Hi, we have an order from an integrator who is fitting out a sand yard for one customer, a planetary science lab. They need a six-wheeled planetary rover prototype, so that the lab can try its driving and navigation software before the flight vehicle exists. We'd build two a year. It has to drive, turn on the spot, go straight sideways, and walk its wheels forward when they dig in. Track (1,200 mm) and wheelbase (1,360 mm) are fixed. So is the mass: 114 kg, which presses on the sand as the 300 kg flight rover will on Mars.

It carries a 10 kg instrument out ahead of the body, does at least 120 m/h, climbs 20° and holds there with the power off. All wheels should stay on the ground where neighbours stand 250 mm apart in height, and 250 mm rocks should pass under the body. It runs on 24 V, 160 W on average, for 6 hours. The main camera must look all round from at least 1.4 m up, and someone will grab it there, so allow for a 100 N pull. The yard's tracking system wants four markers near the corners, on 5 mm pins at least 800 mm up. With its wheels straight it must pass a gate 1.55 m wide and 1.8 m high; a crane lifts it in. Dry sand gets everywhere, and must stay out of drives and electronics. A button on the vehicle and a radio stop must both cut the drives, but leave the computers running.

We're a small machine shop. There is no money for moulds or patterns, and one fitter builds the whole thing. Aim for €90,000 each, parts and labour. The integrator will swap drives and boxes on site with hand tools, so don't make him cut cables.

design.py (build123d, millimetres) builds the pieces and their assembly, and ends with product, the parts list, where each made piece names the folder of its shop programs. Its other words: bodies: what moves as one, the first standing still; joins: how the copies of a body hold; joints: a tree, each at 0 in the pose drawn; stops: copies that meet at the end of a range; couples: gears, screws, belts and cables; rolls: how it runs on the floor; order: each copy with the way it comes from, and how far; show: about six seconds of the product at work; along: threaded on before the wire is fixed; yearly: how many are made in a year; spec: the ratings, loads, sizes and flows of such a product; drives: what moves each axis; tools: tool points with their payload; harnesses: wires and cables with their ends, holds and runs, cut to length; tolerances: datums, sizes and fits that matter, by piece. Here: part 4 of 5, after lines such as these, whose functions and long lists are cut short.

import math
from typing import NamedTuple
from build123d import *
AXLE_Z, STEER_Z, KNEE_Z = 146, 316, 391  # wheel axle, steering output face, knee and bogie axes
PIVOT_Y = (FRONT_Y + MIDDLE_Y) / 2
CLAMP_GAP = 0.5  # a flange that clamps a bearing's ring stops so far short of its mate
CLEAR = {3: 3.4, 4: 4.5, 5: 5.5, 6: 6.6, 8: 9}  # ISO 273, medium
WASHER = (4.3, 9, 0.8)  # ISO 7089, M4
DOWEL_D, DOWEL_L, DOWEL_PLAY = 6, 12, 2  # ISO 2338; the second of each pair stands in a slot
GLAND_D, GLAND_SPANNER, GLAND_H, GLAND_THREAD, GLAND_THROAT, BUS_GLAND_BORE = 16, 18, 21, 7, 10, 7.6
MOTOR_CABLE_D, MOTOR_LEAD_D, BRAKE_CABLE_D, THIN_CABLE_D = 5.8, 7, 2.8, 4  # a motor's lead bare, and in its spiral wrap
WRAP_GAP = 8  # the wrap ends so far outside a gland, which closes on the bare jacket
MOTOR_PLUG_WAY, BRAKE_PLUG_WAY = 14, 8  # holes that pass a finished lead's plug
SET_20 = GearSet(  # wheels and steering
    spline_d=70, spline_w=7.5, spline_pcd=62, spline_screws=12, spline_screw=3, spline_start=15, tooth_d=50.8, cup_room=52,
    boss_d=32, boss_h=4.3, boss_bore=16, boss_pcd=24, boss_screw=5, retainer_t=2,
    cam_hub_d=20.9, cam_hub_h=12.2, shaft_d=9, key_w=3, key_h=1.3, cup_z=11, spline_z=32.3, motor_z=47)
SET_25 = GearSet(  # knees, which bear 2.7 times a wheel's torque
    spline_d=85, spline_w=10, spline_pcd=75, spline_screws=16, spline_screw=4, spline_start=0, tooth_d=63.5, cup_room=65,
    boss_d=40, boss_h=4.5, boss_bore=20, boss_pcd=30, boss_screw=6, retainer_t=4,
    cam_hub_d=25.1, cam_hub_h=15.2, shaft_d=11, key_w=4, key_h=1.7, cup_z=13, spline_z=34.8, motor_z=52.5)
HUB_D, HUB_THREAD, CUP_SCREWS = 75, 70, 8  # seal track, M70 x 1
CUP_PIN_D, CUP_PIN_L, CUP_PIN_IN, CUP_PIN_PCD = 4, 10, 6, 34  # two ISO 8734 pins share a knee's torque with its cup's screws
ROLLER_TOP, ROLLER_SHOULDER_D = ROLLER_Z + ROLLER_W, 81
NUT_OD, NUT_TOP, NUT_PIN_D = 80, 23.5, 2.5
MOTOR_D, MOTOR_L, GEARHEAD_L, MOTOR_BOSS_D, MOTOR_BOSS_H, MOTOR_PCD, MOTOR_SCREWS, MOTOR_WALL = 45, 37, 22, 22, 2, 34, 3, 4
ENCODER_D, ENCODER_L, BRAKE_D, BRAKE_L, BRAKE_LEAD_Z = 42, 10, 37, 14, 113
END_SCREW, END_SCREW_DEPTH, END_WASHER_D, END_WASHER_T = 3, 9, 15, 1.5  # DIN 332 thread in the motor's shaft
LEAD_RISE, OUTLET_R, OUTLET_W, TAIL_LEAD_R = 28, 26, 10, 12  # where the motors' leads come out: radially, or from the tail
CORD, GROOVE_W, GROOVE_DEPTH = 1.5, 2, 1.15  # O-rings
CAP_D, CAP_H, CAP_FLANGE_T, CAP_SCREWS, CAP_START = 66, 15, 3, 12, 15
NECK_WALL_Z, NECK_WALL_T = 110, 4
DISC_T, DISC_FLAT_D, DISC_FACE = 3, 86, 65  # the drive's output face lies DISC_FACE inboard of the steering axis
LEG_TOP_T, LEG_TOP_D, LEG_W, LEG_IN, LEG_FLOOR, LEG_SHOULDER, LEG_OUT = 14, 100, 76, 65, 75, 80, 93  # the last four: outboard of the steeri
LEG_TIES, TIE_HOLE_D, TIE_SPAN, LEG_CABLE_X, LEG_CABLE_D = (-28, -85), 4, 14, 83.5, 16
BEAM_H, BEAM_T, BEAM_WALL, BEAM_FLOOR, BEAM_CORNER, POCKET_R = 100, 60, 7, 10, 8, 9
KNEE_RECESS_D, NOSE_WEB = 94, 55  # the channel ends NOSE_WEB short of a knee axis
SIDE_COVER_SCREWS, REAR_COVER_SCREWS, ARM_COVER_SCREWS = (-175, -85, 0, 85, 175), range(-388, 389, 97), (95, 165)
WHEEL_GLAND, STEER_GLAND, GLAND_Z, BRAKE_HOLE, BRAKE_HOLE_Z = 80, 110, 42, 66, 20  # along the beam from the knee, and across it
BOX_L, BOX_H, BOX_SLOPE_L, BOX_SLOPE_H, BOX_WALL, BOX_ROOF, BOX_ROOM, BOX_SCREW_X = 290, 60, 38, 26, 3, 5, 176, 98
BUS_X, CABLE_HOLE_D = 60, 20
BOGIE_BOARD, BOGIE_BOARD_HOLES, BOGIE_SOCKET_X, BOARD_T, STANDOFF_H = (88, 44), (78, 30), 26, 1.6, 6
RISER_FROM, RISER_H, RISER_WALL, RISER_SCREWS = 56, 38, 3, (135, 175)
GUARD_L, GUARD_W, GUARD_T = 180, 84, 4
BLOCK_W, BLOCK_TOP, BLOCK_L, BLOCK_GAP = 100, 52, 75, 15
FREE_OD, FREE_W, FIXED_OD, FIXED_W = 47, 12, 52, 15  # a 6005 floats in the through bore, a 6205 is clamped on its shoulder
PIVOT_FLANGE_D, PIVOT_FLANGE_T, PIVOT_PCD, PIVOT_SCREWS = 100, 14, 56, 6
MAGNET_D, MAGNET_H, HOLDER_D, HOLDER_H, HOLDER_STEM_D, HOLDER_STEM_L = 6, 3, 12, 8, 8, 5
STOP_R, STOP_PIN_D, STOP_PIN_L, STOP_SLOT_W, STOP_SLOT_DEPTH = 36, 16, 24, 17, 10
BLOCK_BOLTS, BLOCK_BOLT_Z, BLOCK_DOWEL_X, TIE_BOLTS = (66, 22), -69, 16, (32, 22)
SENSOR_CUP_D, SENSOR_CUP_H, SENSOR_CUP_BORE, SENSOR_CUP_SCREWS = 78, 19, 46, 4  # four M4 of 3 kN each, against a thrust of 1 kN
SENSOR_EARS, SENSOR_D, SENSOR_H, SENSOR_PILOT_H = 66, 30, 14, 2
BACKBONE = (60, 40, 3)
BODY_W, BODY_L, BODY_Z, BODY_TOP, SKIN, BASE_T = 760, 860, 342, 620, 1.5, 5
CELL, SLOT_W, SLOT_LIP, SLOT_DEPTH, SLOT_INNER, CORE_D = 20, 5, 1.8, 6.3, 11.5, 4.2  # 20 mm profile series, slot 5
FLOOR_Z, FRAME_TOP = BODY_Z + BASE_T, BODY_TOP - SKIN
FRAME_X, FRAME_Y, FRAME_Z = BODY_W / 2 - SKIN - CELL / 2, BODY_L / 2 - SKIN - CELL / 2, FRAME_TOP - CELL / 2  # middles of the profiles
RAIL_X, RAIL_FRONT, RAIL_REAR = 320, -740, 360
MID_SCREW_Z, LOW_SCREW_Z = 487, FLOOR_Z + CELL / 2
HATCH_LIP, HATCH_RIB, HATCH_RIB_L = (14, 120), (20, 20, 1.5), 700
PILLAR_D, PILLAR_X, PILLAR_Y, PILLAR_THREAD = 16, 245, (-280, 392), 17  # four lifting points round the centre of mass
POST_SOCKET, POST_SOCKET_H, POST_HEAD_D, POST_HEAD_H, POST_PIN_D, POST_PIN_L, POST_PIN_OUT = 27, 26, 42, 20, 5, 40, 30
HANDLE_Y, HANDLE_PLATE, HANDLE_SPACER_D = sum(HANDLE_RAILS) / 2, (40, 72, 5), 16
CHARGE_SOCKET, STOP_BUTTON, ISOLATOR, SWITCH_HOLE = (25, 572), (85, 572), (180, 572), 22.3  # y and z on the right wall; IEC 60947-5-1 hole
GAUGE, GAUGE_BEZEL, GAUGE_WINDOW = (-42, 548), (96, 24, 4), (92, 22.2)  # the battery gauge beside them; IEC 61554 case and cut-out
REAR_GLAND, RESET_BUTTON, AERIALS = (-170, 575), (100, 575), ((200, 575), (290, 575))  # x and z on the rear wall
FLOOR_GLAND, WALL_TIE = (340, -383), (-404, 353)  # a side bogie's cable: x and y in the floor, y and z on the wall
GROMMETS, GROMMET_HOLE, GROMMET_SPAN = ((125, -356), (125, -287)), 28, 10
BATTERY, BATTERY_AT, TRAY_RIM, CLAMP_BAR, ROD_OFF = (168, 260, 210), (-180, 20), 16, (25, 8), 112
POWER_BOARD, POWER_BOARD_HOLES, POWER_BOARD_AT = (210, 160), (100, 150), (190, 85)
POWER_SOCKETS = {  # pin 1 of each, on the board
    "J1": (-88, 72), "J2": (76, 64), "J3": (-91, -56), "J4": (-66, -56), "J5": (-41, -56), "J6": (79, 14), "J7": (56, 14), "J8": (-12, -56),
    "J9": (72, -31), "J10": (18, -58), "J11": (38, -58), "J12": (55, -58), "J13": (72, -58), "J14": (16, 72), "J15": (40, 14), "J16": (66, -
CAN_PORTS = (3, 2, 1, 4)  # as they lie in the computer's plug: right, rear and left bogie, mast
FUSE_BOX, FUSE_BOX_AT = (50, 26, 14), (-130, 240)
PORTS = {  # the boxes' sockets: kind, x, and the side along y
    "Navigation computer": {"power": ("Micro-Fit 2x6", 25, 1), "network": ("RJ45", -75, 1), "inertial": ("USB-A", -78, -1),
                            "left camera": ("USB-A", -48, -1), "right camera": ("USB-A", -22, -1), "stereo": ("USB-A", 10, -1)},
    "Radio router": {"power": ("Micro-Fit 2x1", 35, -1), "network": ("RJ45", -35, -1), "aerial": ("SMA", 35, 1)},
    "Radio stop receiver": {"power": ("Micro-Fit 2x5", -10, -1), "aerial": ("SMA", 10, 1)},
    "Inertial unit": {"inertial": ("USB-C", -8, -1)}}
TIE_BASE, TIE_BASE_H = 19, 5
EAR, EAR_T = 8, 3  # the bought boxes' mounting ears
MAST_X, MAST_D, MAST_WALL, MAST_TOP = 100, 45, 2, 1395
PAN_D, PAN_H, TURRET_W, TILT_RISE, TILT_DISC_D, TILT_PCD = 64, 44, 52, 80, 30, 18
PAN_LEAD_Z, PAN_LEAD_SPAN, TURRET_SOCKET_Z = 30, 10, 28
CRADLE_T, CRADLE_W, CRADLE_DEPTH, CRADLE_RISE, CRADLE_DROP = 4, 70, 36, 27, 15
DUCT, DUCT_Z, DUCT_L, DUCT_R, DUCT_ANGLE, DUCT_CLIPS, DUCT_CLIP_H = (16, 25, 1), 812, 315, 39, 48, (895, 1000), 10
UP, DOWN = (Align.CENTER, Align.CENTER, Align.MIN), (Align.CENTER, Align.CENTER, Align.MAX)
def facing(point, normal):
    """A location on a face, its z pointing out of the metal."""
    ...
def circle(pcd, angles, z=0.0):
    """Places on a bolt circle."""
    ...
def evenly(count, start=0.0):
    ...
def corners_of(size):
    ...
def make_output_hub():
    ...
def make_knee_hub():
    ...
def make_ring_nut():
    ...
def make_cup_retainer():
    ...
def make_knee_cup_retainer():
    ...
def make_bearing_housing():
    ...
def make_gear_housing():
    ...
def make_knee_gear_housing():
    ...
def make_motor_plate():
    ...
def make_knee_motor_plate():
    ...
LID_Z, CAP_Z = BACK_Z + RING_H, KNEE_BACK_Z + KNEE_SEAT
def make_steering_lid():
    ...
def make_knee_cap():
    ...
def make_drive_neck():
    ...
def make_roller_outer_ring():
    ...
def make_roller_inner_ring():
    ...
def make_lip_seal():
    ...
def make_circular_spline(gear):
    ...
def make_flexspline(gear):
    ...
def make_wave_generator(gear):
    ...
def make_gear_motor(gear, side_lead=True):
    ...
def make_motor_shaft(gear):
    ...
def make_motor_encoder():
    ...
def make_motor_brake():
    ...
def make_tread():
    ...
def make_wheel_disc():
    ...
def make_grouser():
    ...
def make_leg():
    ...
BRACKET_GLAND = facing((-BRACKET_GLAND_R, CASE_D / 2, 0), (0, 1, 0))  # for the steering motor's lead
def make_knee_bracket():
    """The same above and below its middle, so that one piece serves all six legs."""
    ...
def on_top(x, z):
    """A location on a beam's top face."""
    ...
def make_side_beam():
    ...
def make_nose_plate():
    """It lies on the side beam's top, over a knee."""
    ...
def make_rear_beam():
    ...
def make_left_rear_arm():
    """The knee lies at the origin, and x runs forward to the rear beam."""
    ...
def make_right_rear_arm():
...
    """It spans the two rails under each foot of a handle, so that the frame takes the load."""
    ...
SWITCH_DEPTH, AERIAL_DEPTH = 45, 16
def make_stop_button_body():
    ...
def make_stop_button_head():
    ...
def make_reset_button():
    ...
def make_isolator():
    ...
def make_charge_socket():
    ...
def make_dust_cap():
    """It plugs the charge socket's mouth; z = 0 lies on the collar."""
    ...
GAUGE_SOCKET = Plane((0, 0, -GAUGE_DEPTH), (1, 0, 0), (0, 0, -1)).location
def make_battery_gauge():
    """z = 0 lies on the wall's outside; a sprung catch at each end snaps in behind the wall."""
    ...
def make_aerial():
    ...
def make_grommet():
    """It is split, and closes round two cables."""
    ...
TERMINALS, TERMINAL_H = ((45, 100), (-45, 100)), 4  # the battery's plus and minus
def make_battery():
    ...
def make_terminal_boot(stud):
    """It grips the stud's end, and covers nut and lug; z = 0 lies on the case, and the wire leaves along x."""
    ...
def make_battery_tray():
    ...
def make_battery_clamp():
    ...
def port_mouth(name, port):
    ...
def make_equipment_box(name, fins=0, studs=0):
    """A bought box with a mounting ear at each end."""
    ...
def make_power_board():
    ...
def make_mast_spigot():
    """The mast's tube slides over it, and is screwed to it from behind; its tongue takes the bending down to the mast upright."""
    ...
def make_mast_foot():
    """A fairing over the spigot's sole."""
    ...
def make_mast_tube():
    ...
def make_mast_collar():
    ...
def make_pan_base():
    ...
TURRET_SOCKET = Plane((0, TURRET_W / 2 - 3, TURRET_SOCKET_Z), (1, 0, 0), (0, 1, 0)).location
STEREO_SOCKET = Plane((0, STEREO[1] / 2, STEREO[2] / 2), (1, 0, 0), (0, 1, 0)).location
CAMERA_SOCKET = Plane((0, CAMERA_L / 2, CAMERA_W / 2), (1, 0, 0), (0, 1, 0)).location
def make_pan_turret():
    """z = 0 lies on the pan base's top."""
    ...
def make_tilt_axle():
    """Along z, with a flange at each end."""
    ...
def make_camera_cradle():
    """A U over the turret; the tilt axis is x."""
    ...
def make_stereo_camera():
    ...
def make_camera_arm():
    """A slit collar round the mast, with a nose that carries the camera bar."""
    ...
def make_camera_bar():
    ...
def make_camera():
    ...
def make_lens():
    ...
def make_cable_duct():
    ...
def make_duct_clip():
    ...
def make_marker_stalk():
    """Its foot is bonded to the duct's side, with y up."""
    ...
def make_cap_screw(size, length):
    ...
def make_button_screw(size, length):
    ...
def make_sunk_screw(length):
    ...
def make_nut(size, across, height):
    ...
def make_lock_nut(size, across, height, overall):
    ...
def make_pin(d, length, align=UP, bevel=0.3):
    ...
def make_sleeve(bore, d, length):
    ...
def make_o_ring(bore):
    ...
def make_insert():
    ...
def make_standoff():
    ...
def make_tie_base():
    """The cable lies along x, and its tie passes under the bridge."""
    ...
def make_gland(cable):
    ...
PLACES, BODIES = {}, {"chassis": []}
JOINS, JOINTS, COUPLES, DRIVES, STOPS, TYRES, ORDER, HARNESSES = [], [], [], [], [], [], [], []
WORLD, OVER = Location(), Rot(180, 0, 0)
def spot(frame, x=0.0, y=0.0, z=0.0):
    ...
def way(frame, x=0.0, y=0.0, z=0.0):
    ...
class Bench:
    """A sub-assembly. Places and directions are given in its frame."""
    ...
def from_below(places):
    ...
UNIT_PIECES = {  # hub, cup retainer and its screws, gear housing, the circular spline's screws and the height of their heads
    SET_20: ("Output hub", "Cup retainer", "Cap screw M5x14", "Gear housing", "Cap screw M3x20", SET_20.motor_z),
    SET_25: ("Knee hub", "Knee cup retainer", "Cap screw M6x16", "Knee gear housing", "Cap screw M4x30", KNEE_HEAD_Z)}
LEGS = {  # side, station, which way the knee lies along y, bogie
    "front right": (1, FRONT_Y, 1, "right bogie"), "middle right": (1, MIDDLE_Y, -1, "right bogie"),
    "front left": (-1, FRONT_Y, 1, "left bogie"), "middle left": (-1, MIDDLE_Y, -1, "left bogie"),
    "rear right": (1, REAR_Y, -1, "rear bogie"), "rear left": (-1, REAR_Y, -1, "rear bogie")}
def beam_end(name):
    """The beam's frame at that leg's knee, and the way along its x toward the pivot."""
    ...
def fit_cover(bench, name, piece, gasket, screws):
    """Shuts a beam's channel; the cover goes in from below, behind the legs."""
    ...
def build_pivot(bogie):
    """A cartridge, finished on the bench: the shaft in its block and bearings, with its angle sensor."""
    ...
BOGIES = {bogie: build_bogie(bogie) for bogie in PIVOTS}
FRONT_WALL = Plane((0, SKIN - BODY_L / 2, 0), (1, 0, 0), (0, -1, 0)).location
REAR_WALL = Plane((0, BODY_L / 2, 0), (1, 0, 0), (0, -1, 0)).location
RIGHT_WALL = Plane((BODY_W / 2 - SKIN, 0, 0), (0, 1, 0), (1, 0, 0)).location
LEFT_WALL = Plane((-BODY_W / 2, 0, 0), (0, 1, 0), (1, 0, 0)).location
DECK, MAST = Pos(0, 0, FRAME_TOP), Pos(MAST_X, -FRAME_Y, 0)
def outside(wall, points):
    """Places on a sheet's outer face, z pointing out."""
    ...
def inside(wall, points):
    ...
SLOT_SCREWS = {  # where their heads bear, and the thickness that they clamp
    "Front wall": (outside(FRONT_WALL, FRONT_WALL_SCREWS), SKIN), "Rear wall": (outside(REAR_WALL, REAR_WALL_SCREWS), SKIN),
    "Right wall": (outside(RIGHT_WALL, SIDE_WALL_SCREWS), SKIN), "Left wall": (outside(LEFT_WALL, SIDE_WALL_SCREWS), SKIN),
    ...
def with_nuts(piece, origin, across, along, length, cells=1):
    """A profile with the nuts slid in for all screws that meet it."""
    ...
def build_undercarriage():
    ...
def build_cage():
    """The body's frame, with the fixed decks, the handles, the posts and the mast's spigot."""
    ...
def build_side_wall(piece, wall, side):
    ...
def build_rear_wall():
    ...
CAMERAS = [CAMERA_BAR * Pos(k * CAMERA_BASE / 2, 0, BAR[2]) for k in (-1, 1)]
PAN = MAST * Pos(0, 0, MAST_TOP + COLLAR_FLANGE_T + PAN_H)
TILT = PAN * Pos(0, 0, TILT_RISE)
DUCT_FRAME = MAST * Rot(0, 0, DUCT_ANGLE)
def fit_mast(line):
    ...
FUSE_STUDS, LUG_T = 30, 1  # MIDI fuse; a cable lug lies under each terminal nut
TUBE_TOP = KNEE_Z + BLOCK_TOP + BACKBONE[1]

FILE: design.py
TIE_BASES = {  # for each cable in the body, in its direction
    "right bogie": [Pos(240, -335, TUBE_TOP) * Rot(0, 0, 180), Pos(15, -220, TUBE_TOP) * Rot(0, 0, 90), Pos(15, -110, TUBE_TOP) * Rot(0, 0, 90)],
    "left bogie": [Pos(-240, -335, TUBE_TOP), *[Pos(-15, y, TUBE_TOP) * Rot(0, 0, 90) for y in (-220, -135, -50)]],
    "rear bogie": [Pos(-45, 250, FLOOR_Z) * Rot(0, 0, -90), Pos(-30, 140, FLOOR_Z) * Rot(0, 0, -60)],
    "right bogie sensor": [Pos(290, -200, FLOOR_Z) * Rot(0, 0, 90), Pos(285, -70, FLOOR_Z) * Rot(0, 0, 105)],
    "left bogie sensor": [Pos(x, y, FLOOR_Z) * Rot(0, 0, a) for x, y, a in ((-190, -310, 15), (-98, -243, 55), (-50, -140, 70), (35, -45, 15), (145, -40, 0))],
    "rear bogie sensor": [*[Pos(18, y, FLOOR_Z) * Rot(0, 0, -90) for y in (250, 150, 50)], Pos(135, -15, FLOOR_Z)],
    "fuse": [Pos(0, 210, TUBE_TOP)], "battery": [Pos(0, 150, TUBE_TOP)], "reset": [Pos(18, 255, TUBE_TOP) * Rot(0, 0, -75)],
    "network": [Pos(60, 80, FLOOR_Z) * Rot(0, 0, 90)], "pan and tilt": [Pos(195, -302, TUBE_TOP) * Rot(0, 0, 90)],
    **{camera: [Plane((x, PIVOT_Y + BACKBONE[0] / 2, TUBE_TOP - 20), (0, 0, -1), (0, 1, 0)).location] for camera, x in (("left camera", 112), ("right camera", 138), ("stereo", 165))}}
TIED = {}


def fit_tie_bases(line, on_floor):
    for cable, places in TIE_BASES.items():
        for place in places * ((spot(places[0])[2] == FLOOR_Z) == on_floor):
            under = "Base plate-1" if on_floor else "Spine tube-1" if abs(place.position.X) < BACKBONE[0] / 2 else "Cross tube-1"
            TIED.setdefault(cable, []).append(line.screw("Tie base", [place], glue=under))


def fit_electrics(line):
    board, battery = Pos(*POWER_BOARD_AT, FLOOR_Z), Pos(*BATTERY_AT, FLOOR_Z)
    line.screw("Standoff", [board * Pos(p) for p in POWER_BOARD_POSTS])
    line.fit("Power board", board * Pos(0, 0, STANDOFF_H))
    line.screw("Button screw M3x6", [board * Pos(*p, STANDOFF_H + BOARD_T) for p in POWER_BOARD_POSTS])
    for piece, (size, at) in BOXES.items():
        line.fit(piece, Pos(*at, FLOOR_Z))
        line.screw("Button screw M4x8", [Pos(*p, FLOOR_Z + EAR_T) for p in ears(size, at)])
    line.fit("Battery tray", battery)
    line.screw("Button screw M4x10", [battery * Pos(*p, BASE_T) for p in TRAY_HOLES])


def fit_battery(line):
    battery = Pos(*BATTERY_AT, FLOOR_Z)
    top = battery * Pos(0, 0, BATTERY[2])
    line.fit("Battery", battery, travel=300)
    TIE_BASES["battery link"] = [battery * Plane((TERMINALS[0][0], BATTERY[1] / 2, BATTERY[2] / 2), (0, 0, -1), (0, 1, 0)).location]
    TIED["battery link"] = [line.screw("Tie base", TIE_BASES["battery link"], travel=[(0, 20, 0), (0, 0, 200)], glue="Battery-1")]
    line.screw("Battery rod", [top * Pos(k * ROD_OFF, 0, 17) for k in (-1, 1)], travel=300)
    line.screw("Lock nut M5", from_below([battery * Pos(k * ROD_OFF, 0, -BASE_T) for k in (-1, 1)]))
    line.fit("Battery clamp", top * Pos(0, 0, CLAMP_BAR[1] / 2))
    line.screw("Lock nut M5", [top * Pos(k * ROD_OFF, 0, CLAMP_BAR[1]) for k in (-1, 1)])
    studs = [Pos(*FUSE_BOX_AT, FLOOR_Z + FUSE_BOX[2]) * Rot(0, 0, a) * Pos(FUSE_STUDS / 2, 0) for a in (180, 0)]
    line.screw("Lock nut M5", [stud * Pos(0, 0, LUG_T) for stud in studs], travel=300)
    line.screw("Terminal boot M5", studs, travel=300, press="Main fuse-1")
    line.screw("Lock nut M6", [top * Pos(*p, TERMINAL_H + LUG_T) for p in TERMINALS])
    line.screw("Terminal boot M6", [top * Pos(p) * Rot(0, 0, 90) for p in TERMINALS], press="Battery-1")


def build_rover():
    line = Bench("rover")
    plate = line.fit("Base plate", Pos(0, 0, BODY_Z))
    line.screw("Dowel 6x12", [Pos(*p, BODY_Z) for p in under_blocks([(-BLOCK_DOWEL_X, 0), (BLOCK_DOWEL_X, 0)])], press=plate)  # m6 in H7 with retaining compound
    for k, bogie in ((1, "right bogie"), (-1, "left bogie")):
        BOGIES[bogie]["entry"] = line.screw("Gland M16", [Pos(k * FLOOR_GLAND[0], FLOOR_GLAND[1], FLOOR_Z)])
    for bogie in PIVOTS:
        line.bring(build_pivot(bogie))
    line.fit("Lifting pillar", *[Pos(*p, FLOOR_Z) for p in PILLARS])
    line.screw("Cap screw M8x20", from_below([Pos(*p, BODY_Z) for p in under_blocks(corners_of(BLOCK_BOLTS)) + PILLARS]))
    line.bring(build_undercarriage(), (0, 0, -1))
    line.bring(with_nuts("Rear rail", (-SPAN_X / 2 - CELL, RAIL_REAR + CELL / 2, BODY_Z - CELL), (0, 0, 1), (1, 0, 0), SPAN_X + 2 * CELL, 2), (0, 0, -1))
    line.screw("Button screw M4x10", SLOT_SCREWS["rails"][0])
    fit_electrics(line)
    fit_tie_bases(line, on_floor=True)

    crossing = Pos(0, PIVOT_Y, KNEE_Z + BLOCK_TOP + BACKBONE[1] / 2)
    backbone = Bench("backbone", crossing)
    cross = backbone.fit("Cross tube")
    backbone.fit("Spine tube", Rot(0, 0, 90), side=(0, 1, 0), weld=cross)  # TIG
    line.bring(backbone.done())
    line.screw("Cap screw M6x16", [Pos(*p, KNEE_Z + BLOCK_TOP + BACKBONE[2]) for p in under_blocks(corners_of(TIE_BOLTS))])
    fit_tie_bases(line, on_floor=False)

    line.bring(with_nuts("Front sill", (-SPAN_X / 2, -FRAME_Y, LOW_SCREW_Z), (0, 1, 0), (1, 0, 0), SPAN_X))
    for k in (-1, 1):
        line.bring(with_nuts("Side sill", (k * FRAME_X, SIDE_SILL_FROM, LOW_SCREW_Z), (1, 0, 0), (0, 1, 0), SIDE_SILL_L))
        line.bring(with_nuts("Rear sill", (k * REAR_SILL_FROM, FRAME_Y, LOW_SCREW_Z), (0, 1, 0), (k, 0, 0), REAR_SILL_L))
    line.screw("Button screw M4x10", SLOT_SCREWS["sills"][0])
    line.bring(build_cage(), travel=300)
    line.screw("Button screw M5x16", from_below([Pos(*p, BODY_Z) for p in UPRIGHTS]))
    line.screw("Cap screw M5x40", from_below([MAST * Pos(x, 0, BODY_Z) for x in cores(2)]))
    line.screw("Lifting eye", [Pos(x, y, BODY_TOP) * Rot(0, 0, math.degrees(math.atan2(y - sum(PILLAR_Y) / 2, x))) for x, y in PILLARS])
    line.fit("Front wall", FRONT_WALL, side=(0, -1, 0))
    line.screw("Button screw M4x6", SLOT_SCREWS["Front wall"][0])
    for piece, wall, side in (("Right wall", RIGHT_WALL, 1), ("Left wall", LEFT_WALL, -1)):
        line.bring(build_side_wall(piece, wall, side), (side, 0, 0))
        line.screw("Button screw M4x6", SLOT_SCREWS[piece][0])
        TIE_BASES[piece] = [Plane((side * BODY_W / 2, *WALL_TIE), (0, 0, -1), (side, 0, 0)).location]
        TIED[piece] = [line.screw("Tie base", TIE_BASES[piece], glue=f"{piece}-1")]
    line.bring(build_rear_wall(), (0, 1, 0))
    line.screw("Button screw M4x6", SLOT_SCREWS["Rear wall"][0])

    for bogie, pivot in PIVOTS.items():
        line.frame, line.body = pivot, bogie
        line.bring(BOGIES[bogie]["group"], travel=200)
        line.screw("Cap screw M6x20", circle(PIVOT_PCD, evenly(PIVOT_SCREWS), BEAM_FLOOR), travel=80)
        cover = ("Rear beam cover", "Rear beam gasket", REAR_COVER_SCREWS) if bogie == "rear bogie" else ("Side beam cover", "Side beam gasket", SIDE_COVER_SCREWS)
        BOGIES[bogie]["mounted"] = fit_cover(line, bogie, *cover)
    line.body = "chassis"
    fit_mast(line)
    fit_battery(line)
    line.fit("Grommet", *[DECK * Pos(p) for p in GROMMETS], travel=30, snap="Front deck-1")
    hatch = Bench("hatch", DECK)
    sheet = hatch.fit("Hatch")
    hatch.fit("Hatch rib", Pos(0, HATCH_MID, -HATCH_RIB[1] / 2), side=(0, 0, -1), glue=sheet)
    line.bring(hatch.done(), travel=350)
    line.screw("Button screw M4x6", SLOT_SCREWS["hatch"][0])
    ORDER.extend(line.steps)


build_rover()


# ================================================================ Wiring
# Rail      Source                                          Feeds
# FUSED     battery, 20 A fuse                              the isolator; the charge socket joins it through F5, 10 A, and K7
# VBAT      FUSED through the isolator, power board J1      everything
# VMOT      VBAT through a soft start, 7.5 A, two relays    one bogie each, 6 A at rated torque; 5 A fuse a leg on the bogie board
# +24V      VBAT through F4, 4 A                            the drives' logic, the computer, the stop chain, both converters, the battery gauge
# +12V      U1, 2 A                                         pan and tilt unit, router
# +5V       U2, 1 A                                         the three pivot sensors
# Each leg's servo drive runs its wheel, steering and knee motors and reads their absolute encoders through the three motor leads. It lifts the
# wheel's brake through that motor's lead, and the knee's through the brake lead. Each bogie has a CAN bus of its own, 1 Mbit/s, ended in the
# computer and on the bogie board; a fourth, 125 kbit/s, runs to the pan and tilt unit, with the pivot sensors on stubs. Cameras and inertial unit use USB.
# The radio stop receiver watches both contacts of the stop button. Its two channels each open one relay of every bogie, which drops all brakes and
# leaves the computer running; it starts again only by the reset button, and only if all six relays have opened.
# The charger's plug bridges the pilot pin to ground: K7 then connects the socket, and K8 opens both stop channels. Both coils are fed through
# diodes from the charger (D7) and from the battery (D8), so that the charger also closes K7 on a flat pack whose BMS has opened.
FREE_LENGTHS = {  # from each end or hold to the next
    "wheel": (4, 120, 57, 508, 22, 121), "steering": (31.6, 22, 346, 22, 67), "knee": (125,), "brake": (13.5, 145, 146), "drive": (100,),
    "rear wheel": (4, 120, 57, 505, 22, 506), "rear steering": (31.6, 22, 346, 22, 451), "rear knee": (477,), "rear brake": (13.5, 190, 537),
    "right bogie cable": (37, 417, 91, 215, 290, 111, 290), "left bogie cable": (37, 417, 91, 215, 290, 86, 86, 245), "rear bogie cable": (37, 390, 355, 114, 280),
    "right bogie sensor": (150, 132, 145), "left bogie sensor": (125, 118, 118, 135, 112, 175), "rear bogie sensor": (115, 101, 101, 150, 160),
    "battery link": (150, 165), "charge lead": (280,), "gauge lead": (270,), "stop button lead": (250,), "reset lead": (195, 355), "radio stop lead": (175,), "router lead": (240,),
    "computer lead": (130,), "network cable": (146, 128), "inertial cable": (148,), "aerial cable 1": (270,), "aerial cable 2": (265,),
    "left camera cable": (355, 165, 125), "right camera cable": (390, 165, 125), "stereo cable": (165, 688, 180, 125), "pan and tilt cable": (185, 705, 180, 400), "tilt loop": (145,)}
MOTOR_CORES = [  # the phases and the encoder's twisted pairs each lie in a screen of their own
    ("U", "red 0.34 mm2", 3), ("V", "black 0.34 mm2", 3), ("W", "white 0.34 mm2", 3), ("SCREEN", "grey", 0), ("+5V", "orange", 0.1), ("0V", "blue", 0.1),
    ("CLOCK+", "yellow", 0.03), ("CLOCK-", "brown", 0.03), ("DATA+", "green", 0.03), ("DATA-", "violet", 0.03)]
BRAKE_CORES = [("BRAKE+", "red", 0.2), ("BRAKE-", "black", 0.2)]
BUS_CABLE_D, NETWORK_CABLE_D, CHARGE_CABLE_D, BATTERY_WIRE_D = 7.4, 4.5, 7.1, 4.6
WRAP_END = "wrap end"


def wire_end(copy, by, mouth, **words):
    """A plug or terminal; it leaves along the z of its mouth, and its pins lie along x."""
    return {"on": copy, "by": by, "at": spot(mouth), "out": way(mouth, z=1), "row": way(mouth, x=1), **words}


def lug(copy, size, at, out):
    return {"on": copy, "by": f"ring M{size}", "at": list(at), "out": list(out), "row": [0, 0, 1]}


def on_power_board(reference):
    return {"board": "Power board-1", "ref": reference, "keyed": "labelled"}


def over_power_board(reference, dx, dy, height):
    x, y = POWER_SOCKETS[reference]
    return [POWER_BOARD_AT[0] + x + dx, POWER_BOARD_AT[1] + y + dy, FLOOR_Z + height]


def on_box(name, port):
    return wire_end(f"{name}-1", PORTS[name][port][0], Pos(*BOXES[name][1], FLOOR_Z) * port_mouth(name, port), keyed="labelled")


def on_drive(leg, name):
    kind, mouth = DRIVE_SOCKETS[name]
    return wire_end(leg["drive"], kind, leg["drive frame"] * mouth, keyed="labelled, and by the lead's length")


def in_gland(copy, frame, z=7, split=False):
    return {"by": copy, "at": spot(frame, z=z), "along": way(frame, z=1), **({"after": copy} if split else {})}


def off_gland(frame):
    return {"at": spot(frame, z=GLAND_H + WRAP_GAP), "along": way(frame, z=1)}


def tied(cable, d):
    return [{"tie": copy, "at": spot(place, z=TIE_BASE_H + d / 2), "along": way(place, x=1)} for copy, place in zip(TIED[cable], TIE_BASES[cable])]


def harness(name, start, route, finish, after, kind=None, cover=None, wires=(), cable=None):
    """A harness with two ends. The route lists its holds, and points that it is led through; wires go from pin to like pin.
    The cover runs all the way, or between the two holds that WRAP_END follows."""
    lengths = iter(FREE_LENGTHS[kind or name])
    holds, runs = {}, [{"via": ["a", next(lengths)]}]
    for stop in route:
        via = runs[-1]["via"]
        if stop is WRAP_END:
            length = via.pop()
            runs.append({"via": [via[-1], length]})
        elif isinstance(stop, dict):
            holds[f"h{len(holds) + 1}"] = stop
            via += [f"h{len(holds)}", next(lengths)]
        else:
            via.append(list(stop))
    runs[-1]["via"].append("b")
    if cover:
        runs[len(runs) // 2]["cover"] = cover
    HARNESSES.append({
        "name": name, "after": after, "ends": {"a": start, "b": finish}, "holds": holds, "runs": runs,
        "wires": [[net, f"a.{pin}", f"b.{pin}", f"{size} silicone", amps] for pin, (net, size, amps) in enumerate(wires, 1)],
        "cables": [{**cable, "from": "a", "to": "b"}] if cable else []})


def cores_of(*cores):
    return [[net, str(pin), str(pin), colour, amps] for pin, (net, colour, amps) in enumerate(cores, 1)]


def can_cable(rail, amps):
    return {"kind": "2x2x0.14 screened twisted-pair cable", "d": THIN_CABLE_D,
            "cores": cores_of((rail, "red", amps), ("GND", "black", amps), ("CAN4_H", "white", 0.05), ("CAN4_L", "blue", 0.05))}


def wire_leg(name, leg, bogie):
    """The leads come on the motors, plugs and all. Each is threaded as its unit goes in, with neck, lid or cap still off, and plugged in once the drives are there."""
    rear, steer, hub, bracket = "rear" in name, leg["steering"]["frame"], leg["wheel"]["frame"], leg["bracket"]
    threaded = {axis: leg[axis]["group"][0] for axis in ("wheel", "steering", "knee")}
    beam, toward = beam_end(name)
    rise, up, kind = (RISER_H + GUARD_T) * rear, round(way(leg["drive frame"], y=1)[2]), "rear " * rear
    motor_cable = {"kind": "4x2x0.08 + 3x0.34 white screened robot cable, twisted pairs", "d": MOTOR_CABLE_D, "cores": cores_of(*MOTOR_CORES)}

    def at(along, height, across):
        return spot(beam, toward * along, height, across)

    def round_corner(height, reach):
        """From a rear arm into the rear beam."""
        return [at(reach - 12, height, 22), at(reach, height, -20), at(reach, height, -200)] * rear

    def plugged(socket_name):
        return {**on_drive(leg, socket_name), "after": bogie["wired"]}

    ties = [{"tie": leg["leg"], "at": spot(steer, LEG_FLOOR + MOTOR_LEAD_D / 2, 0, z), "along": [0, 0, 1], "after": leg["hub screw"]} for z in LEG_TIES[::-1]]
    glands = {axis: [off_gland(leg[axis]["gland frame"]), WRAP_END, in_gland(leg[axis]["gland"], leg[axis]["gland frame"], split=True)] for axis in ("wheel", "steering")}
    harness(f"{name} wheel lead", wire_end(leg["wheel"]["brake"], "mould", hub * Pos(-TAIL_LEAD_R, 0, SET_20.motor_z + MOTOR_L + ENCODER_L + BRAKE_L)),
            [in_gland(leg["neck bush"], hub * Pos(-TAIL_LEAD_R, 0, NECK_WALL_Z), NECK_WALL_T / 2, split=True),
             spot(hub, -8, 0, 128), spot(hub, 20, 0, DISC_FACE + LEG_CABLE_X), spot(hub, 48, 0, DISC_FACE + LEG_CABLE_X), ties[0], WRAP_END, ties[1],
             at(-48, 40, 242), at(10, 140 + rise / 2, 170), at(65, 130 + rise, 70), *glands["wheel"], at(WHEEL_GLAND + 15, 5, GLAND_Z), *round_corner(-13, 160)],
            plugged(-up), threaded["wheel"], kind + "wheel", "white spiral", cable={**motor_cable, "cores": cores_of(*MOTOR_CORES, *BRAKE_CORES)})
    harness(f"{name} steering lead", wire_end(leg["steering"]["motor"], "mould", leg["steering"]["outlet"]),
            [in_gland(leg["bracket gland"], bracket * BRACKET_GLAND, split=True), off_gland(bracket * BRACKET_GLAND), WRAP_END,
             at(55, 35, 145), at(62, 130 + rise / 2, 120), at(95, 175 + rise / 2, 75), *glands["steering"], *[at(STEER_GLAND, BEAM_H / 2 - BEAM_WALL, GLAND_Z)] * rear, *round_corner(13, 155)],
            plugged(up), threaded["steering"], kind + "steering", "white spiral", cable=motor_cable)
    harness(f"{name} knee lead", wire_end(leg["knee"]["motor"], "mould", leg["knee"]["outlet"]),
            [at(NOSE_WEB, 0, CAP_Z - KNEE_LEAD_Z), *round_corner(0, 168)], plugged("knee"), threaded["knee"], kind + "knee", cable=motor_cable)
    outlet = leg["cap frame"] * facing((BRAKE_D / 2, 0, BRAKE_LEAD_Z), (1, 0, 0))
    harness(f"{name} brake lead", wire_end(leg["knee"]["brake"], "mould", outlet),
            [in_gland(leg["cap bush"], outlet, (CAP_D - BRAKE_D) / 2 - 1, split=True), at(40, 95 + rise, 0),
             in_gland(leg["beam bush"], beam * on_top(toward * BRAKE_HOLE, BRAKE_HOLE_Z), rise - 2, split=True), *round_corner(12, 177)],
            plugged("brake"), threaded["knee"], kind + "brake", cable={"kind": "2x0.08 white cable", "d": BRAKE_CABLE_D, "cores": cores_of(*BRAKE_CORES)})

    side = 1 if spot(PIVOTS[LEGS[name][3]].inverse() * leg["drive frame"])[0] > 0 else -1
    board = bogie["gland frame"] * Pos(0, 0, -BOX_H)
    harness(f"{name} drive lead", {"board": bogie["board"], "ref": "J3" if side > 0 else "J2", "keyed": "by the lead's length"},
            [spot(board, side * (BOGIE_SOCKET_X + BUS_X) / 2, 0, 43), spot(board, side * BUS_X, 0, 20)], on_drive(leg, ("bus", up)), bogie["wired"], "drive", "twisted",
            [(f"VLEG{(3 + side) // 2}", "AWG20 red", 4.5), ("GND", "AWG20 black", 4.5), ("+24V", "AWG22 orange", 0.1),
             ("CAN_H", "AWG24 white", 0.05), ("GND", "AWG22 black", 0.1), ("CAN_L", "AWG24 blue", 0.05)])


def wire_bogie(name, bogie):
    lane = ("left bogie", "rear bogie", "right bogie").index(name) + 1
    plug, side = f"J{lane + 2}", lane - 2
    if side:
        entry = Pos(side * FLOOR_GLAND[0], FLOOR_GLAND[1], FLOOR_Z)
        loop = [(side * 435, -355, 600), (side * 398, -405, 530), *tied("Right wall" if side > 0 else "Left wall", BUS_CABLE_D), (side * 364, -390, 312)]
        within, last = [(side * 322, -368, 460)], over_power_board(plug, -35, -10 * side - 10, 135)
    else:
        entry = outside(REAR_WALL, [REAR_GLAND])[0]
        loop = [(-20, 520, 610), (-100, 550, 640), (-160, 520, 600)]
        within, last = [(-140, 360, 530), (-70, 320, 400)], over_power_board(plug, -30, 25, 95)
    harness(f"{name} cable", {"board": bogie["board"], "ref": "J1", "after": bogie["wired"]},
            [in_gland(bogie["gland"], bogie["gland frame"]), *loop, in_gland(bogie["entry"], entry), *within, *tied(name, BUS_CABLE_D), last],
            {**on_power_board(plug), "fitted_in_place": True}, bogie["mounted"],
            cable={"kind": "2x1.0 + 2x2x0.34 grey robot cable, twisted pairs", "d": BUS_CABLE_D, "cores": cores_of(
                (f"VMOT>VMOT{lane}", "red 1.0 mm2", 7.5), ("GND", "black 1.0 mm2", 7.5), ("+24V", "orange 0.34 mm2", 0.2),
                (f"CAN_H>CAN{lane}_H", "white 0.34 mm2", 0.05), ("GND", "brown 0.34 mm2", 0.2), (f"CAN_L>CAN{lane}_L", "blue 0.34 mm2", 0.05))})
    plug = ("J12", "J11", "J13")[lane - 1]
    harness(f"{name} sensor", wire_end(bogie["sensor"], "mould", PIVOTS[name] * Pos(0, 0, BLOCK_BACK - CLAMP_GAP - SENSOR_CUP_H - SENSOR_H) * OVER),
            [*tied(f"{name} sensor", THIN_CABLE_D), over_power_board(plug, 0, -22, 52)], on_power_board(plug), bogie["mounted"], cable=can_cable("+5V", 0.05))
    for leg in bogie["legs"]:
        wire_leg(leg, bogie["legs"][leg], bogie)


def wire_supply():
    plus, minus = ((*p, FLOOR_Z + BATTERY[2] + TERMINAL_H) for p in shifted(TERMINALS, BATTERY_AT))
    fuse_in, fuse_out = ((FUSE_BOX_AT[0] + k * FUSE_STUDS / 2, FUSE_BOX_AT[1], FLOOR_Z + FUSE_BOX[2]) for k in (-1, 1))
    isolator, button = (p * Pos(0, 0, SWITCH_DEPTH - SKIN) for p in inside(RIGHT_WALL, [ISOLATOR, STOP_BUTTON]))
    after = "Battery clamp-1"
    harness("battery link", lug("Battery-1", 6, plus, (0, 1, 0)), [(-138, 175, 540), *tied("battery link", BATTERY_WIRE_D + 1), (-185, 225, 380)],
            lug("Main fuse-1", 5, fuse_in, (-1, 0, 0)), after, None, "sleeve", [("BAT+", "AWG12 red", 18)])
    HARNESSES.append({  # both wires are crimped in one lug for 6 mm2
        "name": "fuse link", "after": after,
        "ends": {"fuse": lug("Main fuse-1", 5, fuse_out, (1, 0, 0)), "switch": wire_end("Isolator switch-1", "ferrule", isolator * Pos(5, 0)), "board": on_power_board("J14")},
        "holds": {"tie": tied("fuse", BATTERY_WIRE_D + 2)[0]},
        "runs": [["fuse", 195, [-60, 228, 440], "tie", 355, "switch"], ["tie", 300, over_power_board("J14", -20, 10, 110), "board"]],
        "wires": [["FUSED", "fuse.1", "switch.1", "AWG12 red silicone", 18], ["FUSED", "fuse.1", "board.2", "AWG16 red silicone", 8]]})
    HARNESSES.append({
        "name": "battery feed", "after": after,
        "ends": {"minus": lug("Battery-1", 6, minus, (0, 1, 0)), "switch": wire_end("Isolator switch-1", "ferrule", isolator * Pos(-5, 0)), "board": on_power_board("J1")},
        "holds": {"tie": tied("battery", BATTERY_WIRE_D)[0], "fork": {"at": over_power_board("J1", 0, -4, 80), "along": [0, 0, 1]}},
        "runs": [["minus", 300, [-200, 170, 580], [-100, 175, 570], "tie", 140, "fork", 49, "board"], ["switch", 315, [150, 120, 510], "fork"]],
        "wires": [["GND", "minus.1", "board.1", "AWG12 black silicone", 18], ["VBAT", "switch.1", "board.2", "AWG12 red silicone", 18]]})
    harness("charge lead", wire_end("Charge socket-1", "solder", inside(RIGHT_WALL, [CHARGE_SOCKET])[0] * Pos(0, 0, SWITCH_DEPTH / 2 - SKIN), pitch=6),
            [], on_power_board("J2"), after,
            cable={"kind": "3x1.5 cable", "d": CHARGE_CABLE_D, "cores": cores_of(("CHARGE", "red", 8), ("GND", "black", 8), ("PILOT", "white", 0.1))})
    harness("gauge lead", wire_end("Battery gauge-1", "Micro-Fit 2x1", outside(RIGHT_WALL, [GAUGE])[0] * GAUGE_SOCKET, keyed="by the lead's length"), [], on_power_board("J16"),
            after, None, "twisted", [("+24V", "AWG22 orange", 0.02), ("GND", "AWG22 black", 0.02)])
    harness("stop button lead", wire_end("Emergency stop button-1", "ferrule", button, pitch=4.5), [], on_power_board("J6"), after, None, "twisted",
            [("TEST_A", "AWG22 brown", 0.01), ("STOP_A", "AWG22 yellow", 0.01), ("TEST_B", "AWG22 violet", 0.01), ("STOP_B", "AWG22 grey", 0.01)])
    harness("reset lead", wire_end("Reset button-1", "ferrule", inside(REAR_WALL, [RESET_BUTTON])[0] * Pos(0, 0, SWITCH_DEPTH - SKIN), pitch=8),
            [*tied("reset", THIN_CABLE_D), over_power_board("J15", -10, 20, 90)], on_power_board("J15"), after, None, "twisted",
            [("CHECKED", "AWG22 brown", 0.02), ("START", "AWG22 blue", 0.02)])
    harness("radio stop lead", on_box("Radio stop receiver", "power"), [over_power_board("J7", 5, 25, 70)], on_power_board("J7"), after, None, "braid",
            [("+24V", "AWG22 orange", 0.25), ("RUN_A", "AWG22 green", 0.1), ("IN_A", "AWG22 yellow", 0.01), ("TEST_A", "AWG22 brown", 0.01), ("START", "AWG22 blue", 0.02),
             ("GND", "AWG22 black", 0.05), ("RUN_B", "AWG22 white", 0.1), ("IN_B", "AWG22 grey", 0.01), ("TEST_B", "AWG22 violet", 0.01)])
    harness("router lead", on_box("Radio router", "power"), [over_power_board("J9", -15, 30, 70)], on_power_board("J9"), after, None, "twisted",
            [("+12V", "AWG22 yellow", 0.4), ("GND", "AWG22 black", 0.4)])
    pairs = {wire: [(f"CAN{bus}_{wire}", f"AWG24 {colour}", 0.05) for bus in CAN_PORTS] for wire, colour in (("H", "white"), ("L", "blue"))}  # twisted pair by pair
    harness("computer lead", on_box("Navigation computer", "power"), [over_power_board("J8", 0, -22, 52)], on_power_board("J8"), after, None, "twisted",
            [("+24V", "AWG22 orange", 1.1), *pairs["H"], ("RUN_B", "AWG24 green", 0.01), ("GND", "AWG22 black", 1.1), *pairs["L"], ("CHECKED", "AWG24 brown", 0.01)])
    harness("network cable", on_box("Navigation computer", "network"), tied("network", NETWORK_CABLE_D), on_box("Radio router", "network"), after,
            cable={"kind": "Cat6 blue", "d": NETWORK_CABLE_D})
    harness("inertial cable", on_box("Inertial unit", "inertial"), [(40, -262, 368)], on_box("Navigation computer", "inertial"), after,
            cable={"kind": "USB cable", "d": THIN_CABLE_D, "amps": 0.1})
    for number, (box, aerial) in enumerate(zip(("Radio router", "Radio stop receiver"), inside(REAR_WALL, AERIALS)), 1):
        harness(f"aerial cable {number}", on_box(box, "aerial"), [], wire_end(f"Aerial-{number}", "SMA", aerial * Pos(0, 0, AERIAL_DEPTH - SKIN), keyed="labelled"), after,
                cable={"kind": "coax", "d": 2.8})

def wire_mast():
    after = "Battery clamp-1"

    def through_deck(grommet, side):
        return in_gland(f"Grommet-{grommet + 1}", DECK * Pos(GROMMETS[grommet]) * Pos(side * GROMMET_SPAN / 2, 0), SKIN / 2, split=True)

    for k, name, camera, bow in zip((-1, 1), ("left camera", "right camera"), CAMERAS, ((60, -365, 820), (160, -310, 830))):
        harness(f"{name} cable", wire_end(f"Camera-{(3 + k) // 2}", "USB-C", camera * CAMERA_SOCKET), [bow, through_deck(1, k), *tied(name, THIN_CABLE_D)],
                on_box("Navigation computer", name), after, cable={"kind": "red USB cable", "d": THIN_CABLE_D, "amps": 0.4})
    for k, name, finish, last, cable in (
            (1, "stereo", on_box("Navigation computer", "stereo"), [], {"kind": "USB cable", "d": THIN_CABLE_D, "amps": 0.4}),
            (-1, "pan and tilt", on_power_board("J10"), [over_power_board("J10", 5, -40, 90)], can_cable("+12V", 1))):
        lane = DUCT_FRAME * Pos(0, k * PAN_LEAD_SPAN / 2)
        tie = {"tie": "Mast tube-1", "at": spot(DUCT_FRAME * Rot(0, 0, 12 * k), (MAST_D + THIN_CABLE_D) / 2, 0, 1290 + 10 * k), "along": [0, 0, -1]}
        harness(f"{name} cable", wire_end("Pan base-1", "mould", lane * facing((PAN_D / 2, 0, spot(PAN)[2] - PAN_H + PAN_LEAD_Z), (1, 0, 0))),
                [spot(lane, 68, 0, MAST_TOP), tie, spot(lane, DUCT_R, 0, DUCT_Z + DUCT_L), spot(lane, DUCT_R, 0, DUCT_Z - 20), through_deck(0, -k), *tied(name, THIN_CABLE_D), *last],
                finish, after, cable=cable)
    harness("tilt loop", wire_end("Stereo camera-1", "JST SH 4", TILT * Pos(0, 0, CRADLE_RISE + CRADLE_T) * STEREO_SOCKET), [spot(TILT, 0, 62, 0)],
            wire_end("Pan turret-1", "JST SH 4", PAN * TURRET_SOCKET), after, None, "twisted",
            [("VBUS", "AWG28 red", 0.4), ("D-", "AWG28 white", 0.01), ("D+", "AWG28 green", 0.01), ("GND", "AWG28 black", 0.4)])


for bogie in BOGIES:
    wire_bogie(bogie, BOGIES[bogie])
wire_supply()
wire_mast()


# ================================================================ Assembly
def copies(piece, shape):
    """All copies of a piece; they share one solid."""
    return [Part(shape.wrapped.Moved(place.wrapped)) for place in PLACES[piece]]


if __name__ == "__main__":
    assembly = Compound(children=[
        *copies("Base plate", make_base_plate()),  # Base plate
        *copies("Side rail", make_side_rail()),  # Side rail
        *copies("Rear rail", make_rear_rail()),  # Rear rail
        *copies("Front bar", make_front_bar()),  # Front bar
        *copies("Front sill", make_front_sill()),  # Front sill
        *copies("Corner upright", make_corner_upright()),  # Corner upright
        *copies("Mast upright", make_mast_upright()),  # Mast upright
        *copies("Front top rail", make_front_top_rail()),  # Front top rail
        *copies("Rear top rail", make_rear_top_rail()),  # Rear top rail
        *copies("Side top rail", make_side_top_rail()),  # Side top rail
        *copies("Hatch rail", make_hatch_rail()),  # Hatch rail
        *copies("Side sill", make_side_sill()),  # Side sill
        *copies("Rear sill", make_rear_sill()),  # Rear sill
        *copies("Lifting pillar", make_lifting_pillar()),  # Lifting pillar
        *copies("Post", make_post()),  # Post
        *copies("Post cap", make_post_cap()),  # Post cap
        *copies("Cross tube", make_cross_tube()),  # Cross tube
        *copies("Spine tube", make_spine_tube()),  # Spine tube
        *copies("Front wall", make_front_wall()),  # Front wall
        *copies("Right wall", make_right_wall()),  # Right wall
        *copies("Left wall", make_left_wall()),  # Left wall
        *copies("Rear wall", make_rear_wall()),  # Rear wall
        *copies("Front deck", make_front_deck()),  # Front deck
        *copies("Rear deck", make_rear_deck()),  # Rear deck
        *copies("Hatch", make_hatch()),  # Hatch
        *copies("Hatch rib", make_hatch_rib()),  # Hatch rib
        *copies("Handle plate", make_handle_plate()),  # Handle plate
        *copies("Vent grille", make_vent_grille()),  # Vent grille
        *copies("Vent filter", make_vent_filter()),  # Vent filter
        *copies("Battery tray", make_battery_tray()),  # Battery tray
        *copies("Battery clamp", make_battery_clamp()),  # Battery clamp
        *copies("Power board", make_power_board()),  # Power board
        *copies("Bogie board", make_bogie_board()),  # Bogie board
        *copies("Side pivot block", make_side_pivot_block()),  # Side pivot block
        *copies("Rear pivot block", make_rear_pivot_block()),  # Rear pivot block
        *copies("Pivot shaft", make_pivot_shaft()),  # Pivot shaft
        *copies("Pivot spacer", make_pivot_spacer()),  # Pivot spacer
        *copies("Magnet holder", make_magnet_holder()),  # Magnet holder
        *copies("Sensor cup", make_sensor_cup()),  # Sensor cup
        *copies("Side beam", make_side_beam()),  # Side beam
        *copies("Rear beam", make_rear_beam()),  # Rear beam
        *copies("Left rear arm", make_left_rear_arm()),  # Left rear arm
        *copies("Right rear arm", make_right_rear_arm()),  # Right rear arm
        *copies("Lead plug", make_lead_plug()),  # Lead plug
        *copies("Side beam cover", make_side_beam_cover()),  # Side beam cover
        *copies("Rear beam cover", make_rear_beam_cover()),  # Rear beam cover
        *copies("Arm cover", make_arm_cover()),  # Arm cover
        *copies("Side beam gasket", make_side_beam_gasket()),  # Side beam gasket
        *copies("Rear beam gasket", make_rear_beam_gasket()),  # Rear beam gasket
        *copies("Arm gasket", make_arm_gasket()),  # Arm gasket
        *copies("Nose plate", make_nose_plate()),  # Nose plate
        *copies("Bogie box", make_bogie_box()),  # Bogie box
        *copies("Rear riser", make_rear_riser()),  # Rear riser
        *copies("Gland plate", make_gland_plate()),  # Gland plate
        *copies("Output hub", make_output_hub()),  # Output hub
        *copies("Ring nut", make_ring_nut()),  # Ring nut
        *copies("Cup retainer", make_cup_retainer()),  # Cup retainer
        *copies("Bearing housing", make_bearing_housing()),  # Bearing housing
        *copies("Gear housing", make_gear_housing()),  # Gear housing
        *copies("Motor plate", make_motor_plate()),  # Motor plate
        *copies("Knee hub", make_knee_hub()),  # Knee hub
        *copies("Knee cup retainer", make_knee_cup_retainer()),  # Knee cup retainer
        *copies("Knee gear housing", make_knee_gear_housing()),  # Knee gear housing
        *copies("Knee motor plate", make_knee_motor_plate()),  # Knee motor plate
        *copies("Steering lid", make_steering_lid()),  # Steering lid
        *copies("Knee cap", make_knee_cap()),  # Knee cap
        *copies("Drive neck", make_drive_neck()),  # Drive neck
        *copies("Knee bracket", make_knee_bracket()),  # Knee bracket
        *copies("Leg", make_leg()),  # Leg
        *copies("Tread", make_tread()),  # Tread
        *copies("Grouser", make_grouser()),  # Grouser
        *copies("Wheel disc", make_wheel_disc()),  # Wheel disc
        *copies("Mast spigot", make_mast_spigot()),  # Mast spigot
        *copies("Mast foot", make_mast_foot()),  # Mast foot
        *copies("Mast tube", make_mast_tube()),  # Mast tube
        *copies("Mast collar", make_mast_collar()),  # Mast collar
        *copies("Camera cradle", make_camera_cradle()),  # Camera cradle
        *copies("Camera arm", make_camera_arm()),  # Camera arm
        *copies("Camera bar", make_camera_bar()),  # Camera bar
        *copies("Cable duct", make_cable_duct()),  # Cable duct
        *copies("Duct clip", make_duct_clip()),  # Duct clip
        *copies("Marker stalk", make_marker_stalk()),  # Marker stalk
        *copies("Crossed roller bearing outer ring", make_roller_outer_ring()),  # Crossed roller bearing outer ring
        *copies("Crossed roller bearing inner ring", make_roller_inner_ring()),  # Crossed roller bearing inner ring
        *copies("Lip seal", make_lip_seal()),  # Lip seal
        *copies("Circular spline 100", make_circular_spline(SET_20)),  # Circular spline 100
        *copies("Flexspline 100", make_flexspline(SET_20)),  # Flexspline 100
        *copies("Wave generator 100", make_wave_generator(SET_20)),  # Wave generator 100
        *copies("Circular spline 160", make_circular_spline(SET_25)),  # Circular spline 160
        *copies("Flexspline 160", make_flexspline(SET_25)),  # Flexspline 160
        *copies("Wave generator 160", make_wave_generator(SET_25)),  # Wave generator 160
        *copies("Wheel motor", make_gear_motor(SET_20, side_lead=False)),  # Wheel motor
        *copies("Wheel motor shaft", make_motor_shaft(SET_20)),  # Wheel motor shaft
        *copies("Wheel encoder", make_motor_encoder()),  # Wheel encoder
        *copies("Wheel brake", make_motor_brake()),  # Wheel brake
        *copies("Steering motor", make_gear_motor(SET_20)),  # Steering motor
        *copies("Steering motor shaft", make_motor_shaft(SET_20)),  # Steering motor shaft
        *copies("Steering encoder", make_motor_encoder()),  # Steering encoder
        *copies("Knee motor", make_gear_motor(SET_25)),  # Knee motor
        *copies("Knee motor shaft", make_motor_shaft(SET_25)),  # Knee motor shaft
        *copies("Knee encoder", make_motor_encoder()),  # Knee encoder
        *copies("Knee brake", make_motor_brake()),  # Knee brake
        *copies("End washer", make_sleeve(3.2, END_WASHER_D, END_WASHER_T)),  # End washer
        *copies("Pivot bearing outer ring", make_pivot_outer_ring(FREE_OD, FREE_W)),  # Pivot bearing outer ring
        *copies("Pivot bearing inner ring", make_pivot_inner_ring(FREE_W)),  # Pivot bearing inner ring
        *copies("Locating bearing outer ring", make_pivot_outer_ring(FIXED_OD, FIXED_W)),  # Locating bearing outer ring
        *copies("Locating bearing inner ring", make_pivot_inner_ring(FIXED_W)),  # Locating bearing inner ring
        *copies("Pivot locknut", make_pivot_locknut()),  # Pivot locknut
        *copies("Tab washer", make_tab_washer()),  # Tab washer
        *copies("Stop pin", make_pin(STOP_PIN_D, STOP_PIN_L, bevel=1.6)),  # Stop pin
        *copies("Sensor magnet", make_pin(MAGNET_D, MAGNET_H)),  # Sensor magnet
        *copies("Pivot angle sensor", make_pivot_sensor()),  # Pivot angle sensor
        *copies("Servo drive", make_servo_drive()),  # Servo drive
        *copies("Battery", make_battery()),  # Battery
        *copies("Navigation computer", make_equipment_box("Navigation computer", fins=12)),  # Navigation computer
        *copies("Radio router", make_equipment_box("Radio router")),  # Radio router
        *copies("Radio stop receiver", make_equipment_box("Radio stop receiver")),  # Radio stop receiver
        *copies("Inertial unit", make_equipment_box("Inertial unit")),  # Inertial unit
        *copies("Main fuse", make_equipment_box("Main fuse", studs=FUSE_STUDS)),  # Main fuse
        *copies("Terminal boot M5", make_terminal_boot(5)),  # Terminal boot M5
        *copies("Terminal boot M6", make_terminal_boot(6)),  # Terminal boot M6
        *copies("Emergency stop button", make_stop_button_body()),  # Emergency stop button
        *copies("Emergency stop head", make_stop_button_head()),  # Emergency stop head
        *copies("Reset button", make_reset_button()),  # Reset button
        *copies("Isolator switch", make_isolator()),  # Isolator switch
        *copies("Charge socket", make_charge_socket()),  # Charge socket
        *copies("Dust cap", make_dust_cap()),  # Dust cap
        *copies("Battery gauge", make_battery_gauge()),  # Battery gauge
        *copies("Aerial", make_aerial()),  # Aerial
        *copies("Handle", make_handle()),  # Handle
        *copies("Handle spacer", make_sleeve(CLEAR[6], HANDLE_SPACER_D, CELL)),  # Handle spacer
        *copies("Lifting eye", make_eye_bolt()),  # Lifting eye
        *copies("Pan base", make_pan_base()),  # Pan base
        *copies("Pan turret", make_pan_turret()),  # Pan turret
        *copies("Tilt axle", make_tilt_axle()),  # Tilt axle
        *copies("Stereo camera", make_stereo_camera()),  # Stereo camera
        *copies("Camera", make_camera()),  # Camera
        *copies("Camera lens", make_lens()),  # Camera lens
        *copies("Marker pin", make_pin(POST_PIN_D, POST_PIN_L)),  # Marker pin
        *copies("Corner cube", make_corner_cube()),  # Corner cube
        *copies("Slot nut", make_slot_nut()),  # Slot nut
        *copies("Tie base", make_tie_base()),  # Tie base
        *copies("Grommet", make_grommet()),  # Grommet
        *copies("Lead grommet", make_lead_bush(BRAKE_CABLE_D, BRAKE_PLUG_WAY, BEAM_WALL)),  # Lead grommet
        *copies("Neck grommet", make_lead_bush(MOTOR_CABLE_D, MOTOR_PLUG_WAY, NECK_WALL_T, barbed=True)),  # Neck grommet
        *copies("Split gland", make_gland(MOTOR_CABLE_D)),  # Split gland
        *copies("Gland M16", make_gland(BUS_GLAND_BORE)),  # Gland M16
        *copies("Panel nut M16", make_nut(16, 19, 2.8)),  # Panel nut M16
        *copies("Panel nut M22", make_nut(22, 27, 4)),  # Panel nut M22
        *copies("Standoff", make_standoff()),  # Standoff
        *copies("Insert M4", make_insert()),  # Insert M4
        *copies("Dowel 4x10", make_pin(CUP_PIN_D, CUP_PIN_L)),  # Dowel 4x10
        *copies("Dowel 6x12", make_pin(DOWEL_D, DOWEL_L)),  # Dowel 6x12
        *copies("Battery rod", make_pin(5, BATTERY[2] + 30, DOWN)),  # Battery rod
        *copies("Washer M4", make_sleeve(*WASHER)),  # Washer M4
        *copies("Lock nut M5", make_lock_nut(5, 8, 4.7, 6.2)),  # Lock nut M5
        *copies("Lock nut M6", make_lock_nut(6, 10, 5.2, 7)),  # Lock nut M6
        *copies("Countersunk screw M4x20", make_sunk_screw(20)),  # Countersunk screw M4x20
        *copies("O-ring 83", make_o_ring(83)),  # O-ring 83
        *copies("O-ring 82", make_o_ring(82)),  # O-ring 82
        *copies("O-ring 71", make_o_ring(71)),  # O-ring 71
        *copies("O-ring 63", make_o_ring(63)),  # O-ring 63
        *copies("Button screw M3x6", make_button_screw(3, 6)),  # Button screw M3x6
        *copies("Button screw M3x8", make_button_screw(3, 8)),  # Button screw M3x8
        *copies("Button screw M4x6", make_button_screw(4, 6)),  # Button screw M4x6
        *copies("Button screw M4x8", make_button_screw(4, 8)),  # Button screw M4x8
        *copies("Button screw M4x10", make_button_screw(4, 10)),  # Button screw M4x10
        *copies("Button screw M4x20", make_button_screw(4, 20)),  # Button screw M4x20
        *copies("Button screw M5x8", make_button_screw(5, 8)),  # Button screw M5x8
        *copies("Button screw M5x16", make_button_screw(5, 16)),  # Button screw M5x16
        *copies("Button screw M5x25", make_button_screw(5, 25)),  # Button screw M5x25
        *copies("Button screw M5x30", make_button_screw(5, 30)),  # Button screw M5x30
        *copies("Cap screw M3x12", make_cap_screw(3, 12)),  # Cap screw M3x12
        *copies("Cap screw M3x20", make_cap_screw(3, 20)),  # Cap screw M3x20
        *copies("Cap screw M4x12", make_cap_screw(4, 12)),  # Cap screw M4x12
        *copies("Cap screw M4x20", make_cap_screw(4, 20)),  # Cap screw M4x20
        *copies("Cap screw M4x30", make_cap_screw(4, 30)),  # Cap screw M4x30
        *copies("Cap screw M4x45", make_cap_screw(4, 45)),  # Cap screw M4x45
        *copies("Cap screw M4x50", make_cap_screw(4, 50)),  # Cap screw M4x50
        *copies("Cap screw M4x55", make_cap_screw(4, 55)),  # Cap screw M4x55
        *copies("Cap screw M5x14", make_cap_screw(5, 14)),  # Cap screw M5x14
        *copies("Cap screw M5x25", make_cap_screw(5, 25)),  # Cap screw M5x25
        *copies("Cap screw M5x40", make_cap_screw(5, 40)),  # Cap screw M5x40
        *copies("Cap screw M6x16", make_cap_screw(6, 16)),  # Cap screw M6x16
        *copies("Cap screw M6x20", make_cap_screw(6, 20)),  # Cap screw M6x20
        *copies("Cap screw M6x35", make_cap_screw(6, 35)),  # Cap screw M6x35
        *copies("Cap screw M8x20", make_cap_screw(8, 20)),  # Cap screw M8x20
    ])


def made(folder, material, finish, **more):
    return {"folder": folder, "material": material, "finish": finish, **more}


def bought(name, material, finish, grams, **more):
    return {"bought": name, "material": material, "finish": finish, "grams": grams, **more}


def thread(d, pitch, z0, z1, at=(0, 0), male=False):
    return {"male": male, "d": d, "pitch": pitch, "from": [*at, z0], "to": [*at, z1]}


def all_legs(axis, value):
    """A move of that axis on all six legs; value gives its angle from the leg's side and station."""
    return {f"{name} {axis}": round(value(side, station), 1) for name, (side, station, *_) in LEGS.items()}


ALUMINIUM, SHEET_ALLOY, PROFILE_ALLOY = "aluminium 6061-T6", "aluminium 5052-H32", "aluminium 6063-T6"
BRIGHT, BLACK, GOLD, WHITE = "aluminium", "#1c1c1e anodised aluminium", "#b9aa7c anodised aluminium", "white paint"
ROLLER_BEARING = "crossed roller bearing 70 x 86 x 8, split outer ring, 9.8 kN"
STRAIN_WAVE = {100: "strain wave reducer CSF-20-100-2A with Oldham coupling, 40 N m", 160: "strain wave reducer CSG-25-160-2A with Oldham coupling, 87 N m, peak 229 N m"}
GEAR_MOTOR = "brushless planetary gear motor 45 mm, 24 V 30 W, with battery-free multi-turn absolute encoder (BiSS)"
WHEEL_MOTOR = f"{GEAR_MOTOR}, 18:1, 250 rpm, 1 N m, spring-applied brake 1.1 N m at the shaft, tail lead"
STEERING_MOTOR = f"{GEAR_MOTOR}, 18:1, 250 rpm, 1 N m, radial lead"
KNEE_MOTOR = f"{GEAR_MOTOR}, 26:1, 173 rpm, 1.3 N m, peak 2.2 N m, spring-applied brake 1.6 N m at the shaft"
MOTOR_THREADS = {gear: [thread(3, 0.5, gear.motor_z, gear.motor_z + 6, spot(p)[:2]) for p in circle(MOTOR_PCD, evenly(MOTOR_SCREWS))] for gear in UNIT_PIECES}
SHAFT_THREADS = {gear: [thread(END_SCREW, 0.5, gear.spline_z + 0.3, gear.spline_z + END_SCREW_DEPTH)] for gear in UNIT_PIECES}
HUB_THREADS = [thread(HUB_THREAD, 1, ROLLER_TOP + 1.5, NUT_TOP, male=True)]
PAN_TILT = "pan-tilt servo actuator unit, 12 V 12 W, CAN with terminator, with slip ring, slip clutches of 3 N m in pan and 2 N m in tilt, and encoders on the camera's side of them"
STOP_SWITCH = "latching mushroom emergency stop switch, 22 mm hole, two NC contacts 24 V 3 A"
CAMERA = "machine vision camera 29 mm with wide-angle lens, USB, 5 V 2 W"


def fits(*seats, shoulders=(), datums=(), others=()):
    """Closer bands. seats: round faces about the piece's z (d, z, band, position); shoulders and datums: (d, z); others: (point, band, position)."""
    features = [{"at": [d / 2, 0, z], "size": size, **{"position": zone for zone in position}} for d, z, size, *position in seats]
    features += [{"at": [d / 2, 0, z], "place": 0.05} for d, z in shoulders]
    features += [{"at": list(point), "size": size, **{"position": zone for zone in position}} for point, size, *position in others]
    return {"general": "ISO 2768-mK", "features": features, **({"datums": [[d / 2, 0, z] for d, z in datums]} if datums else {})}


def groove_root(groove):
    return groove[0], groove[2] + GROOVE_W / 2, "h9"
